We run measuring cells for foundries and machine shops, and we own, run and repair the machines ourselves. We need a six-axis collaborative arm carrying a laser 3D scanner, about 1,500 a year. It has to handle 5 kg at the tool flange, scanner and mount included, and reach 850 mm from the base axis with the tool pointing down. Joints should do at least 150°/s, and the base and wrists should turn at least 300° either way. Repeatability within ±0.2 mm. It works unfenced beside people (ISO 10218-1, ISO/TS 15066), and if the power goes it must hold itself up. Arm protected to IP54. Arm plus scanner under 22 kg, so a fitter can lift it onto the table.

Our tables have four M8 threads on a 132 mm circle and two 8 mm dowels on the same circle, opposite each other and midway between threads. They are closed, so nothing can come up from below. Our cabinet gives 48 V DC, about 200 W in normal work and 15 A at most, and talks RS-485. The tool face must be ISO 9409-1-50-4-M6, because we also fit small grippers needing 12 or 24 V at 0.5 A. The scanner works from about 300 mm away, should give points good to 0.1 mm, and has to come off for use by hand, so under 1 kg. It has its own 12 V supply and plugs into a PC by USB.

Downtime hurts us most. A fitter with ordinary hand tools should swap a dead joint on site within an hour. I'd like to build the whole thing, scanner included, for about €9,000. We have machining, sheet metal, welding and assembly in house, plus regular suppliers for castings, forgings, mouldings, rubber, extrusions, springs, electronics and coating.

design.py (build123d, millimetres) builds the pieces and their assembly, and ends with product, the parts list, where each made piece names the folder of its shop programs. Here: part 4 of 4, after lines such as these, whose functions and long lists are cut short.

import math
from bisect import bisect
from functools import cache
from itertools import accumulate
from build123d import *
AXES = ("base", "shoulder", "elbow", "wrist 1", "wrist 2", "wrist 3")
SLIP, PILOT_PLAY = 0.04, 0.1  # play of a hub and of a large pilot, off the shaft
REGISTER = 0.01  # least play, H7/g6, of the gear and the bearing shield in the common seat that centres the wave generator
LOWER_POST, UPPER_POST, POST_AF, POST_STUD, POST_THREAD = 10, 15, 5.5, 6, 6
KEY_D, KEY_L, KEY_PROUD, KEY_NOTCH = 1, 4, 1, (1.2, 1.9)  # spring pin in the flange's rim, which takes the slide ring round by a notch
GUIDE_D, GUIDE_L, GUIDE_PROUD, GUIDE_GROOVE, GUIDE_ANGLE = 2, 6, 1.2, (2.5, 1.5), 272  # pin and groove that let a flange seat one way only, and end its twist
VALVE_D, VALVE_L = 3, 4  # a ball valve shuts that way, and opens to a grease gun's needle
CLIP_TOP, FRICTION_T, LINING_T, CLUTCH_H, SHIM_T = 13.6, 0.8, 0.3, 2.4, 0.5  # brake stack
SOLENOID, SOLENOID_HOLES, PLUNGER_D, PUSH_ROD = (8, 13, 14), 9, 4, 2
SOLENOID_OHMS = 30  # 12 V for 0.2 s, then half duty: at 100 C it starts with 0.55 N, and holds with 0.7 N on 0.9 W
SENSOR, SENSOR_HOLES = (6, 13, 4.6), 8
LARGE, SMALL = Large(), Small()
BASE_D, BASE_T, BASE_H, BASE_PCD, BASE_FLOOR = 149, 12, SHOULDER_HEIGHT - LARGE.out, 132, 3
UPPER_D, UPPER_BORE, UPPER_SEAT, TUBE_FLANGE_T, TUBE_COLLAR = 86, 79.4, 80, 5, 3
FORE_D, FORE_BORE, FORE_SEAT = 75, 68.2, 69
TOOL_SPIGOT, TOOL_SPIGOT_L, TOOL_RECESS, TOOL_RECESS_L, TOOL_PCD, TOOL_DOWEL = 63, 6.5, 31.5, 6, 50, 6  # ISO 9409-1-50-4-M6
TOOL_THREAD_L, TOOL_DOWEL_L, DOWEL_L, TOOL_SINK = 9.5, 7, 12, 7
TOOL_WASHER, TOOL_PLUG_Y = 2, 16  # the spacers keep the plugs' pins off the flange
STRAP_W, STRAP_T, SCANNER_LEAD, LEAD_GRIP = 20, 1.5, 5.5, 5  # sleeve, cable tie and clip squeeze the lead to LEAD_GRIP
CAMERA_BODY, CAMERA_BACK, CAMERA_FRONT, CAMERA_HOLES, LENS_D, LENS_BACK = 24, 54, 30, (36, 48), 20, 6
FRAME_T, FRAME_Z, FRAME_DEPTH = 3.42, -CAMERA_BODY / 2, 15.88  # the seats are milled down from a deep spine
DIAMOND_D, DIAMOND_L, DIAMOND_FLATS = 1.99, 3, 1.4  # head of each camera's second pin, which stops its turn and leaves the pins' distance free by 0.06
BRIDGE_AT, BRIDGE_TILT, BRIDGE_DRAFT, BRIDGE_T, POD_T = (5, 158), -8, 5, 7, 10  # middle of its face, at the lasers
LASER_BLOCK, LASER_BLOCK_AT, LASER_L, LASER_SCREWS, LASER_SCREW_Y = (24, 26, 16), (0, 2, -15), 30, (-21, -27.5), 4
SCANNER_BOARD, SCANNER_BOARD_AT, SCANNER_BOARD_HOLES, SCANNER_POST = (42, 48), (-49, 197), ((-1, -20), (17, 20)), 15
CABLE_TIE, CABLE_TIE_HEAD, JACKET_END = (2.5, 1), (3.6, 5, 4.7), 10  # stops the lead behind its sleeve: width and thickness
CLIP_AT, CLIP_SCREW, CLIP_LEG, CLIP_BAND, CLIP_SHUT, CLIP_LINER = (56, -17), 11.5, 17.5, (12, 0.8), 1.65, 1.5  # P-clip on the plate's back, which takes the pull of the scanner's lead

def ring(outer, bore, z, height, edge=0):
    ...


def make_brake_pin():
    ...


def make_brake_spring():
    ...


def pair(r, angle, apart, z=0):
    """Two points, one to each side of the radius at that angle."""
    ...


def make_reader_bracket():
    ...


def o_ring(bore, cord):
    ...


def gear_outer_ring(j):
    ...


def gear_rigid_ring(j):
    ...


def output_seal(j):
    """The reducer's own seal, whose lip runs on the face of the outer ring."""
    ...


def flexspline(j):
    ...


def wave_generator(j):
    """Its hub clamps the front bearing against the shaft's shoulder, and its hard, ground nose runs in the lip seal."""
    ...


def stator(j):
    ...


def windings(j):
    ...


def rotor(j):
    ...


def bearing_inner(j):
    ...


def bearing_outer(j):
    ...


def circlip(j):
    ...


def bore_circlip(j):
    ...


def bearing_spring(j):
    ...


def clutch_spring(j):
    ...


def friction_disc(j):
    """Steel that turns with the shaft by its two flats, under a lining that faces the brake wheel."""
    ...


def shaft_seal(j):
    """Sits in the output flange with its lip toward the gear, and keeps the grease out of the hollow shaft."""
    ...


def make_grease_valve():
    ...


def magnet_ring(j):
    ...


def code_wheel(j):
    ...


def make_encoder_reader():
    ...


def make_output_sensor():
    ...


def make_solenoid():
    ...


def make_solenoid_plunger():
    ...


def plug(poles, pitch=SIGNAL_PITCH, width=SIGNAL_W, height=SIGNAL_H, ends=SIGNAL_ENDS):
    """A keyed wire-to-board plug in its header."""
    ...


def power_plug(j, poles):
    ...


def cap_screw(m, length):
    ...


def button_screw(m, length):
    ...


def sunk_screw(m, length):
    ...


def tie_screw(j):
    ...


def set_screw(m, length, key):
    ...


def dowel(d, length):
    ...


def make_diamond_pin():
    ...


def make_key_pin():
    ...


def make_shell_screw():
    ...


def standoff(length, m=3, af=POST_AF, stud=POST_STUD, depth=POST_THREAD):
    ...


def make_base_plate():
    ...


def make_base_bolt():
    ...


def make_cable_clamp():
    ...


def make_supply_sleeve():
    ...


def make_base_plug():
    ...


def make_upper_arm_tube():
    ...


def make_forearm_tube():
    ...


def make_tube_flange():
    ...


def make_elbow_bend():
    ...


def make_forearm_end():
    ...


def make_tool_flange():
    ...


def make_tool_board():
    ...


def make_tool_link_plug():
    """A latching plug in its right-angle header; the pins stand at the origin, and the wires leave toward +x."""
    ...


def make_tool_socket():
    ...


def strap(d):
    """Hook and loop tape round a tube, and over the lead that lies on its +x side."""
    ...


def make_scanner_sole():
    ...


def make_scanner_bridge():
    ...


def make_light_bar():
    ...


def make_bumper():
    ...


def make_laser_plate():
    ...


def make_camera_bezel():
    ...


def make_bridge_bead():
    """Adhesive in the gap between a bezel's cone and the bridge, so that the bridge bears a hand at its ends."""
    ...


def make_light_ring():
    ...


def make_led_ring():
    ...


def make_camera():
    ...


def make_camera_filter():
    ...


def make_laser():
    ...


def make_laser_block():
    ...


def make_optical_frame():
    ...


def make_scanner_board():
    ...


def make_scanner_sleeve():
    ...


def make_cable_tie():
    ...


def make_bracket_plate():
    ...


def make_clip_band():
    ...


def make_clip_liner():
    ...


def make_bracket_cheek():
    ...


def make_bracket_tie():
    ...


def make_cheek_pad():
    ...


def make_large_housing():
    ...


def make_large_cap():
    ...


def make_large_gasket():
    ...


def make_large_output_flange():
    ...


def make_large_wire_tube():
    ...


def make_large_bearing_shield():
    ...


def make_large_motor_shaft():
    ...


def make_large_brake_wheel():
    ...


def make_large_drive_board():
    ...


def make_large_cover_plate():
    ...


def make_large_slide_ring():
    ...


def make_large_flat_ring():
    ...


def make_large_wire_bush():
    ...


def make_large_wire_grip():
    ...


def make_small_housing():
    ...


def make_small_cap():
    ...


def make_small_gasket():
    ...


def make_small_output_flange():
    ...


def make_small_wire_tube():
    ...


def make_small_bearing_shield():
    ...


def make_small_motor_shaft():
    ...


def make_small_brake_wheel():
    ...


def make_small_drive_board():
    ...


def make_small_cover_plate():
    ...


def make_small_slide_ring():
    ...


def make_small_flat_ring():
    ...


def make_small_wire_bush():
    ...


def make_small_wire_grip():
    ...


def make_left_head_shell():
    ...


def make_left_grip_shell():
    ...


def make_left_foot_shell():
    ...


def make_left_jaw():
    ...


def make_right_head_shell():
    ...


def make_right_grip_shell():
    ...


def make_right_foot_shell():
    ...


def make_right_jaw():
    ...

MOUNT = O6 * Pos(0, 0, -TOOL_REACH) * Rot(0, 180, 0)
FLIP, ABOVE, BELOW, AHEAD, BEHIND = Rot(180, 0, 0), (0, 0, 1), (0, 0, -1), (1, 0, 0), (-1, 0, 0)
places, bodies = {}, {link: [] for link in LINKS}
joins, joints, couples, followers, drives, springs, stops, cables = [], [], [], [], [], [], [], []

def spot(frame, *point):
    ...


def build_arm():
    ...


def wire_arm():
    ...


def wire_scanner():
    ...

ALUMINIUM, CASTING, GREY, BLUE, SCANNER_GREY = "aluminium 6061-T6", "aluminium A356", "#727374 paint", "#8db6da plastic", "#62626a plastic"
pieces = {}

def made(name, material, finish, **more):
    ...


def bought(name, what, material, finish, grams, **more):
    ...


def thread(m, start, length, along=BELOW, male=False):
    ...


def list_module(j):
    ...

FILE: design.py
def list_pieces():
    list_module(LARGE)
    list_module(SMALL)
    for name in ("Base plate", "Upper arm tube", "Tube flange", "Forearm tube", "Forearm end", "Tool flange", "Camera bezel", "Laser block", "Optical frame", "Reader bracket", "Cable clamp"):
        made(name, ALUMINIUM, "aluminium")
    for name in ("Bracket plate", "Bracket cheek", "Bracket tie"):
        made(name, ALUMINIUM, "black anodised")
    for side in ("Left", "Right"):
        made(f"{side} jaw", "rubber NBR", "black rubber")
        for which in ("head", "grip", "foot"):
            made(f"{side} {which} shell", "PC-ABS", "#232326 plastic" if which == "grip" else SCANNER_GREY)
    for row in (("Elbow bend", CASTING, GREY), ("Brake pin", "alloy steel 42CrMo4", "steel"), ("Brake spring", "spring steel", "steel"), ("Tool board", "FR4", "green plastic"), ("Scanner board", "FR4", "green plastic"),
                ("Scanner bridge", "PC-ABS", SCANNER_GREY), ("Scanner sole", "rubber NBR", "black rubber"), ("Laser plate", "aluminium 5052-H32", "aluminium"), ("Light ring", "acrylic", "#8494d4 plastic"),
                ("Light bar", "acrylic", "#4a78b8 plastic"), ("Cheek pad", "rubber NBR", "black rubber")):
        made(*row)
    solenoid = f"push solenoid 12 V, {SOLENOID_OHMS} ohm, 1.2 W held, class B, frame 14 x 13 x 8, stroke 3, 0.95 N open at 12 V and 1.2 N shut at 6 V"
    bought("Solenoid", solenoid, "steel and copper", "zinc steel", 7, threads=[thread(2, p, 5, ABOVE) for p in pair(0, 0, SOLENOID_HOLES)])
    bought("Solenoid plunger", solenoid, "steel", "steel", 1)
    bought("Encoder reader", "optical encoder reader, 3.3 V, quadrature and index", "PBT", "#3a3030 plastic", 3)
    bought("Output sensor", "absolute magnetic read head, 3.3 V", "PBT", "black plastic", 1, threads=[thread(2, p, SENSOR[2]) for p in pair(0, 0, SENSOR_HOLES)])
    bought("Signal plug", "keyed wire-to-board connector, 4 poles, pitch 1.25, 1 A", "PA66", "white plastic", 0.3)
    bought("Five-pole plug", "keyed wire-to-board connector, 5 poles, pitch 1.25, 1 A", "PA66", "white plastic", 0.35)
    bought("Six-pole plug", "keyed wire-to-board connector, 6 poles, pitch 1.25, 1 A", "PA66", "white plastic", 0.4)
    bought("Bus plug", "keyed wire-to-board connector, 2 poles, pitch 1.25, 1 A", "PA66", "green plastic", 0.2)
    bought("Tool plug", "keyed wire-to-board connector, 8 poles, pitch 1.25, 1 A", "PA66", "white plastic", 0.5)
    bought("Tool link plug", f"keyed and latching wire-to-board connector, {SMALL.plug_series} single row, right angle, 4 poles, pitch {SMALL.plug_pitch}, {SMALL.plug_amps} A", "PA66", "white plastic", 2)
    bought("Grease valve", f"press-in ball valve for grease, {VALVE_D} x {VALVE_L}, spring-loaded", "brass", "brass", 0.2)
    bought("Key pin", f"slotted spring pin ISO 8752 {KEY_D} x {KEY_L}", "stainless spring steel", "stainless steel", 0.02)
    bought("Diamond pin", f"diamond locating pin, shank {GUIDE_D} p6 x {GUIDE_L - DIAMOND_L}, head {DIAMOND_D} x {DIAMOND_L}, hardened", "steel", "steel", 0.12)
    bought("Base plug", "keyed wire-to-wire connector, 4 poles, 20 A, self-adhesive base", "PA66", "white plastic", 5)
    bought("Tool socket", "M8 panel connector, 8 pins, press-in", "nickel-plated brass", "nickel", 5)
    bought("Supply sleeve", "strain relief sleeve for 6.5 mm cable", "rubber", "grey rubber", 2)
    bought("Scanner sleeve", f"strain relief grommet for {SCANNER_LEAD} mm cable", "rubber", "black rubber", 2)
    bought("Cable tie", f"cable tie {CABLE_TIE[0]} x 100, nylon, 80 N", "PA66", "white plastic", 0.15, flexible=True)
    clip = f"rubber-cushioned steel loop clamp for {LEAD_GRIP} mm cable, band {CLIP_BAND[0]} wide, for an M5 screw"
    bought("Clip band", clip, "steel", "zinc steel", 4.2)
    bought("Clip liner", clip, "rubber", "black rubber", 0.6)
    bought("Upper arm strap", "hook and loop strap 20 x 330", "fabric", "black fabric", 5)
    bought("Forearm strap", "hook and loop strap 20 x 300", "fabric", "black fabric", 4)
    bought("Camera", "USB profile camera 24 x 24 with lens, trigger input and strobe output, 5 V 1 W", "aluminium", "black paint", 55, threads=[thread(3, (-x, 0, FRAME_Z), 6, ABOVE) for x in CAMERA_HOLES])
    bought("Bumper", "self-adhesive bumper 8 x 1.5", "rubber", "black rubber", 0.1)
    bought("Camera filter", "band-pass filter 20 x 1", "glass", "#2fbfa5 paint", 1)
    bought("LED ring", "ring light with 8 LEDs, 40 x 20, 5 V 0.3 W", "PC", "black plastic", 6)
    bought("Laser", "cross-line laser module 8 x 30, class 2, 3.3 V 0.1 W", "brass", "black paint", 7)
    for length in (8, 10, 15, 20):
        bought(f"Standoff {length}", f"male-female hexagon standoff M3 x {length} + {POST_STUD}, {POST_AF} across flats, brass", "brass", "nickel", 0.22 * length,
               threads=[thread(3, (0, 0, -0.75), POST_STUD - 0.75, male=True), thread(3, (0, 0, length), POST_THREAD)])
    bought("Standoff M2", f"male-female hexagon standoff M2 x {SCANNER_POST} + 3, 4 across flats, brass", "brass", "brass", 0.5, threads=[thread(2, (0, 0, -0.6), 2.4, male=True), thread(2, (0, 0, SCANNER_POST), 3.5)])
    standard = {"Cap screw": "ISO7380 M3x6", "Set screw": "ISO4026 M3x4", "Ring screw": "ISO4026 M2x2", "Shell screw": "TAPPING 2.9x9.5",
                "Dowel": "ISO2338 6x12", "Guide pin": f"ISO2338 {GUIDE_D}x{GUIDE_L}", "Clamp screw": "ISO10642 M3x8"}
    standard |= {name: ("ISO4762 " if name.startswith("Screw") else "ISO7380 ") + name.split()[-1] for name in places if name.startswith(("Screw M", "Button screw M"))}
    pieces.update({name: {"bought": size} for name, size in standard.items()})
    for name in ("Cap screw", "Screw M4x12", "Button screw M5x16"):
        pieces[name]["finish"] = "zinc steel"
    bought("Base bolt", "table bolt M8 with socket head, drawn down to the table top", "steel", "zinc steel", 12)
    bought("Bridge bead", "polyurethane adhesive", "polyurethane rubber", "black rubber", 0.4)
    bought("Bridge spacer", "nylon spacer 2.2 x 5 x 5", "PA66", "white plastic", 0.09)
    bought("Nylon washer", "nylon spacer 2.2 x 5 x 2", "PA66", "white plastic", 0.04)


def move_to(seconds, *angles):
    return {"move": dict(zip(AXES, angles)), "seconds": seconds}


def copies(name, piece):
    return [place * piece for place in places[name]]


if __name__ == "__main__":
    order = build_arm()
    wire_arm()
    wire_scanner()
    list_pieces()
    assembly = Compound(children=[
        *copies("Large housing", make_large_housing()),  # Large housing
        *copies("Large cap", make_large_cap()),  # Large cap
        *copies("Large gasket", make_large_gasket()),  # Large gasket
        *copies("Large slide ring", make_large_slide_ring()),  # Large slide ring
        *copies("Large flat ring", make_large_flat_ring()),  # Large flat ring
        *copies("Large output flange", make_large_output_flange()),  # Large output flange
        *copies("Large wire tube", make_large_wire_tube()),  # Large wire tube
        *copies("Large bearing shield", make_large_bearing_shield()),  # Large bearing shield
        *copies("Large motor shaft", make_large_motor_shaft()),  # Large motor shaft
        *copies("Large brake wheel", make_large_brake_wheel()),  # Large brake wheel
        *copies("Large drive board", make_large_drive_board()),  # Large drive board
        *copies("Large cover plate", make_large_cover_plate()),  # Large cover plate
        *copies("Large wire bush", make_large_wire_bush()),  # Large wire bush
        *copies("Large wire grip", make_large_wire_grip()),  # Large wire grip
        *copies("Large gear outer ring", gear_outer_ring(LARGE)),  # Large gear outer ring
        *copies("Large flexspline", flexspline(LARGE)),  # Large flexspline
        *copies("Large gear rigid ring", gear_rigid_ring(LARGE)),  # Large gear rigid ring
        *copies("Large wave generator", wave_generator(LARGE)),  # Large wave generator
        *copies("Large output seal", output_seal(LARGE)),  # Large output seal
        *copies("Large shaft seal", shaft_seal(LARGE)),  # Large shaft seal
        *copies("Large flange O-ring", o_ring(*LARGE.face_ring)),  # Large flange O-ring
        *copies("Large brim O-ring", o_ring(*LARGE.brim_ring)),  # Large brim O-ring
        *copies("Large stator", stator(LARGE)),  # Large stator
        *copies("Large windings", windings(LARGE)),  # Large windings
        *copies("Large rotor", rotor(LARGE)),  # Large rotor
        *copies("Large bearing inner ring", bearing_inner(LARGE)),  # Large bearing inner ring
        *copies("Large bearing outer ring", bearing_outer(LARGE)),  # Large bearing outer ring
        *copies("Large bearing spring", bearing_spring(LARGE)),  # Large bearing spring
        *copies("Large brake washer", clutch_spring(LARGE)),  # Large brake washer
        *copies("Large shim", ring(LARGE.shim_d, LARGE.shaft_d + PILOT_PLAY, 0, SHIM_T)),  # Large shim
        *copies("Large circlip", circlip(LARGE)),  # Large circlip
        *copies("Large bore circlip", bore_circlip(LARGE)),  # Large bore circlip
        *copies("Large friction disc", friction_disc(LARGE)),  # Large friction disc
        *copies("Large code wheel", code_wheel(LARGE)),  # Large code wheel
        *copies("Large magnet ring", magnet_ring(LARGE)),  # Large magnet ring
        *copies("Large link plug", power_plug(LARGE, 2)),  # Large link plug
        *copies("Large motor plug", power_plug(LARGE, 3)),  # Large motor plug
        *copies("Large connection screw", tie_screw(LARGE)),  # Large connection screw
        *copies("Large grease screw", cap_screw(3, LARGE.grease_l)),  # Large grease screw
        *copies("Small housing", make_small_housing()),  # Small housing
        *copies("Small cap", make_small_cap()),  # Small cap
        *copies("Small gasket", make_small_gasket()),  # Small gasket
        *copies("Small slide ring", make_small_slide_ring()),  # Small slide ring
        *copies("Small flat ring", make_small_flat_ring()),  # Small flat ring
        *copies("Small output flange", make_small_output_flange()),  # Small output flange
        *copies("Small wire tube", make_small_wire_tube()),  # Small wire tube
        *copies("Small bearing shield", make_small_bearing_shield()),  # Small bearing shield
        *copies("Small motor shaft", make_small_motor_shaft()),  # Small motor shaft
        *copies("Small brake wheel", make_small_brake_wheel()),  # Small brake wheel
        *copies("Small drive board", make_small_drive_board()),  # Small drive board
        *copies("Small cover plate", make_small_cover_plate()),  # Small cover plate
        *copies("Small wire bush", make_small_wire_bush()),  # Small wire bush
        *copies("Small wire grip", make_small_wire_grip()),  # Small wire grip
        *copies("Small gear outer ring", gear_outer_ring(SMALL)),  # Small gear outer ring
        *copies("Small flexspline", flexspline(SMALL)),  # Small flexspline
        *copies("Small gear rigid ring", gear_rigid_ring(SMALL)),  # Small gear rigid ring
        *copies("Small wave generator", wave_generator(SMALL)),  # Small wave generator
        *copies("Small output seal", output_seal(SMALL)),  # Small output seal
        *copies("Small shaft seal", shaft_seal(SMALL)),  # Small shaft seal
        *copies("Small flange O-ring", o_ring(*SMALL.face_ring)),  # Small flange O-ring
        *copies("Small brim O-ring", o_ring(*SMALL.brim_ring)),  # Small brim O-ring
        *copies("Small stator", stator(SMALL)),  # Small stator
        *copies("Small windings", windings(SMALL)),  # Small windings
        *copies("Small rotor", rotor(SMALL)),  # Small rotor
        *copies("Small bearing inner ring", bearing_inner(SMALL)),  # Small bearing inner ring
        *copies("Small bearing outer ring", bearing_outer(SMALL)),  # Small bearing outer ring
        *copies("Small bearing spring", bearing_spring(SMALL)),  # Small bearing spring
        *copies("Small brake washer", clutch_spring(SMALL)),  # Small brake washer
        *copies("Small shim", ring(SMALL.shim_d, SMALL.shaft_d + PILOT_PLAY, 0, SHIM_T)),  # Small shim
        *copies("Small circlip", circlip(SMALL)),  # Small circlip
        *copies("Small bore circlip", bore_circlip(SMALL)),  # Small bore circlip
        *copies("Small friction disc", friction_disc(SMALL)),  # Small friction disc
        *copies("Small code wheel", code_wheel(SMALL)),  # Small code wheel
        *copies("Small magnet ring", magnet_ring(SMALL)),  # Small magnet ring
        *copies("Small link plug", power_plug(SMALL, 2)),  # Small link plug
        *copies("Small motor plug", power_plug(SMALL, 3)),  # Small motor plug
        *copies("Small connection screw", tie_screw(SMALL)),  # Small connection screw
        *copies("Small grease screw", cap_screw(3, SMALL.grease_l)),  # Small grease screw
        *copies("Base plate", make_base_plate()),  # Base plate
        *copies("Cable clamp", make_cable_clamp()),  # Cable clamp
        *copies("Upper arm tube", make_upper_arm_tube()),  # Upper arm tube
        *copies("Tube flange", make_tube_flange()),  # Tube flange
        *copies("Forearm tube", make_forearm_tube()),  # Forearm tube
        *copies("Forearm end", make_forearm_end()),  # Forearm end
        *copies("Tool flange", make_tool_flange()),  # Tool flange
        *copies("Camera bezel", make_camera_bezel()),  # Camera bezel
        *copies("Laser block", make_laser_block()),  # Laser block
        *copies("Optical frame", make_optical_frame()),  # Optical frame
        *copies("Reader bracket", make_reader_bracket()),  # Reader bracket
        *copies("Bracket plate", make_bracket_plate()),  # Bracket plate
        *copies("Bracket cheek", make_bracket_cheek()),  # Bracket cheek
        *copies("Bracket tie", make_bracket_tie()),  # Bracket tie
        *copies("Cheek pad", make_cheek_pad()),  # Cheek pad
        *copies("Left jaw", make_left_jaw()),  # Left jaw
        *copies("Left head shell", make_left_head_shell()),  # Left head shell
        *copies("Left grip shell", make_left_grip_shell()),  # Left grip shell
        *copies("Left foot shell", make_left_foot_shell()),  # Left foot shell
        *copies("Right jaw", make_right_jaw()),  # Right jaw
        *copies("Right head shell", make_right_head_shell()),  # Right head shell
        *copies("Right grip shell", make_right_grip_shell()),  # Right grip shell
        *copies("Right foot shell", make_right_foot_shell()),  # Right foot shell
        *copies("Elbow bend", make_elbow_bend()),  # Elbow bend
        *copies("Brake pin", make_brake_pin()),  # Brake pin
        *copies("Brake spring", make_brake_spring()),  # Brake spring
        *copies("Tool board", make_tool_board()),  # Tool board
        *copies("Scanner board", make_scanner_board()),  # Scanner board
        *copies("Scanner bridge", make_scanner_bridge()),  # Scanner bridge
        *copies("Scanner sole", make_scanner_sole()),  # Scanner sole
        *copies("Laser plate", make_laser_plate()),  # Laser plate
        *copies("Light ring", make_light_ring()),  # Light ring
        *copies("Light bar", make_light_bar()),  # Light bar
        *copies("Solenoid", make_solenoid()),  # Solenoid
        *copies("Solenoid plunger", make_solenoid_plunger()),  # Solenoid plunger
        *copies("Encoder reader", make_encoder_reader()),  # Encoder reader
        *copies("Output sensor", make_output_sensor()),  # Output sensor
        *copies("Signal plug", plug(4)),  # Signal plug
        *copies("Five-pole plug", plug(5)),  # Five-pole plug
        *copies("Six-pole plug", plug(6)),  # Six-pole plug
        *copies("Bus plug", plug(2)),  # Bus plug
        *copies("Tool plug", plug(8)),  # Tool plug
        *copies("Tool link plug", make_tool_link_plug()),  # Tool link plug
        *copies("Base plug", make_base_plug()),  # Base plug
        *copies("Tool socket", make_tool_socket()),  # Tool socket
        *copies("Supply sleeve", make_supply_sleeve()),  # Supply sleeve
        *copies("Scanner sleeve", make_scanner_sleeve()),  # Scanner sleeve
        *copies("Cable tie", make_cable_tie()),  # Cable tie
        *copies("Clip band", make_clip_band()),  # Clip band
        *copies("Clip liner", make_clip_liner()),  # Clip liner
        *copies("Upper arm strap", strap(UPPER_D)),  # Upper arm strap
        *copies("Forearm strap", strap(FORE_D)),  # Forearm strap
        *copies("Camera", make_camera()),  # Camera
        *copies("Bumper", make_bumper()),  # Bumper
        *copies("Camera filter", make_camera_filter()),  # Camera filter
        *copies("LED ring", make_led_ring()),  # LED ring
        *copies("Laser", make_laser()),  # Laser
        *copies("Standoff 8", standoff(8)),  # Standoff 8
        *copies("Standoff 10", standoff(10)),  # Standoff 10
        *copies("Standoff 15", standoff(15)),  # Standoff 15
        *copies("Standoff 20", standoff(20)),  # Standoff 20
        *copies("Standoff M2", standoff(SCANNER_POST, 2, 4, 3, 3.5)),  # Standoff M2
        *copies("Cap screw", button_screw(3, 6)),  # Cap screw
        *copies("Grease valve", make_grease_valve()),  # Grease valve
        *copies("Key pin", make_key_pin()),  # Key pin
        *copies("Set screw", set_screw(3, 4, 1.5)),  # Set screw
        *copies("Ring screw", set_screw(2, 2, 0.9)),  # Ring screw
        *copies("Shell screw", make_shell_screw()),  # Shell screw
        *copies("Dowel", dowel(TOOL_DOWEL, DOWEL_L)),  # Dowel
        *copies("Guide pin", dowel(GUIDE_D, GUIDE_L)),  # Guide pin
        *copies("Diamond pin", make_diamond_pin()),  # Diamond pin
        *copies("Screw M4x35", cap_screw(4, 35)),  # Screw M4x35
        *copies("Screw M4x12", cap_screw(4, 12)),  # Screw M4x12
        *copies("Screw M2x6", cap_screw(2, 6)),  # Screw M2x6
        *copies("Screw M3x25", cap_screw(3, 25)),  # Screw M3x25
        *copies("Screw M3x10", cap_screw(3, 10)),  # Screw M3x10
        *copies("Screw M4x16", cap_screw(4, 16)),  # Screw M4x16
        *copies("Screw M6x16", cap_screw(6, 16)),  # Screw M6x16
        *copies("Button screw M5x16", button_screw(5, 16)),  # Button screw M5x16
        *copies("Button screw M5x10", button_screw(5, 10)),  # Button screw M5x10
        *copies("Button screw M3x8", button_screw(3, 8)),  # Button screw M3x8
        *copies("Screw M2x4", cap_screw(2, 4)),  # Screw M2x4
        *copies("Screw M2x8", cap_screw(2, 8)),  # Screw M2x8
        *copies("Screw M2x16", cap_screw(2, 16)),  # Screw M2x16
        *copies("Base bolt", make_base_bolt()),  # Base bolt
        *copies("Clamp screw", sunk_screw(3, 8)),  # Clamp screw
        *copies("Bridge bead", make_bridge_bead()),  # Bridge bead
        *copies("Bridge spacer", ring(5, 2.2, 0, -LASER_BLOCK_AT[2] - POD_T)),  # Bridge spacer
        *copies("Nylon washer", ring(5, 2.2, 0, TOOL_WASHER)),  # Nylon washer
    ])

    product = {
        "name": "Six-axis collaborative arm with laser 3D scanner",
        "yearly": 1500,
        "pieces": pieces,
        "bodies": bodies,
        "joins": joins,
        "joints": joints,
        "stops": stops,
        "couples": couples,
        "followers": followers,
        "springs": springs,
        "drives": drives,
        "tools": [{"on": "Tool flange-1", "at": spot(MOUNT, 0, 0, 0), "payload_kg": 5}],
        # 48 V, 12 A at peak, 6 A of it for the wrists: from the control box, which has the mains, the fuse and the braking resistor,
        # by the supply lead and base plug, then red and black from link plug to link plug. The white and black pair is the RS-485 bus.
        # The pair has 1.5 mm2 as far as the elbow, and 0.5 mm2 behind the 6.3 A fuse of the elbow's wrist outlet; the tool board has a fuse of 1 A.
        # The stop buttons act in the control box, which slows the arm and then cuts this rail. Under 41 V, or if the controller hangs, a monitor on each drive board
        # cuts the solenoid's supply by a switch of its own and keeps it cut for 5 s, whatever the motors feed back: the springs set the brake pins.
        # The rail reaches 54 V in braking. Each board clamps surges at 87 V, under the 100 V of its converters, transistors and capacitors.
        # 12 V, 0.5 A and 3.3 V, 0.1 A: from two step-down converters on each drive board, for its gate drivers and solenoid, and for its controller and encoders.
        # Motor: three-phase bridge on its joint's board, by the yellow, green and blue leads; 16 A at peak in the large joints, 4.5 A in the small.
        # A shunt in each leg gives the phase currents in both directions, by a Kelvin pair. The link and motor plugs bear 23 A and 8 A.
        # Brake: the monitor's high-side switch and the controller's low-side switch, both read back. Encoder reader and output sensor: its controller's inputs. Each by a grey lead.
        # Zero: the output sensor tells which turn the motor is in (3.6 degrees of the joint), and the code wheel's index the place within it.
        # A TVS array (SM712) clamps both bus lines to ground at every bus plug, on the drive boards and the tool board.
        # Tool socket: 12 or 24 V, 0.6 A and six signals from the tool board, by a grey lead.
        # Scanner: 12 V, 0.4 A from its own supply unit, and USB, in one lead strapped outside the arm. Its board makes 5 V, 0.8 A for the cameras and 3.3 V, 0.25 A for its chips and the lasers.
        # Its controller triggers both cameras by one line and switches each laser; each camera flashes its LED ring.
        # Each module gets its two pairs threaded through both grips, crimped, plugged and tested on the bench, and keeps them: their far plugs go through the neighbour's open port to its board.
        "cables": cables,
        "order": order,
        "tolerances": {f"{j.name} bearing shield": {"features": [{"at": [(j.gear_d - REGISTER) / 2, 0, j.shield_z + j.shield_t / 2], "size": "h6"}]} for j in (LARGE, SMALL)},
        "show": [
            move_to(1.3, -22, 4, -29, 29, 90, 0),
            move_to(1.2, -22, 27, -62, 33, 80, -180),
            move_to(0.8, 4, 27, -62, 33, 104, -90),
            move_to(1.6, 4, 2, -24, 36, 104, 180),
            move_to(1.2, -10, 4, -29, 29, 90, 0),
            move_to(1, 0, 0, 0, 0, 0, 0),
        ],
        "stands": False,
        "mounted": ["Base plate-1"],
        "spec": {
            "grams": 18400 + 850 + 500,  # arm, scanner, and an estimate for the bracket
            "volts": 48,
            "watts": 200,
            "mates": [["Base plate-1", f"PCD {BASE_PCD}"], ["Tool flange-1", f"PCD {TOOL_PCD}"]],
        },
    }
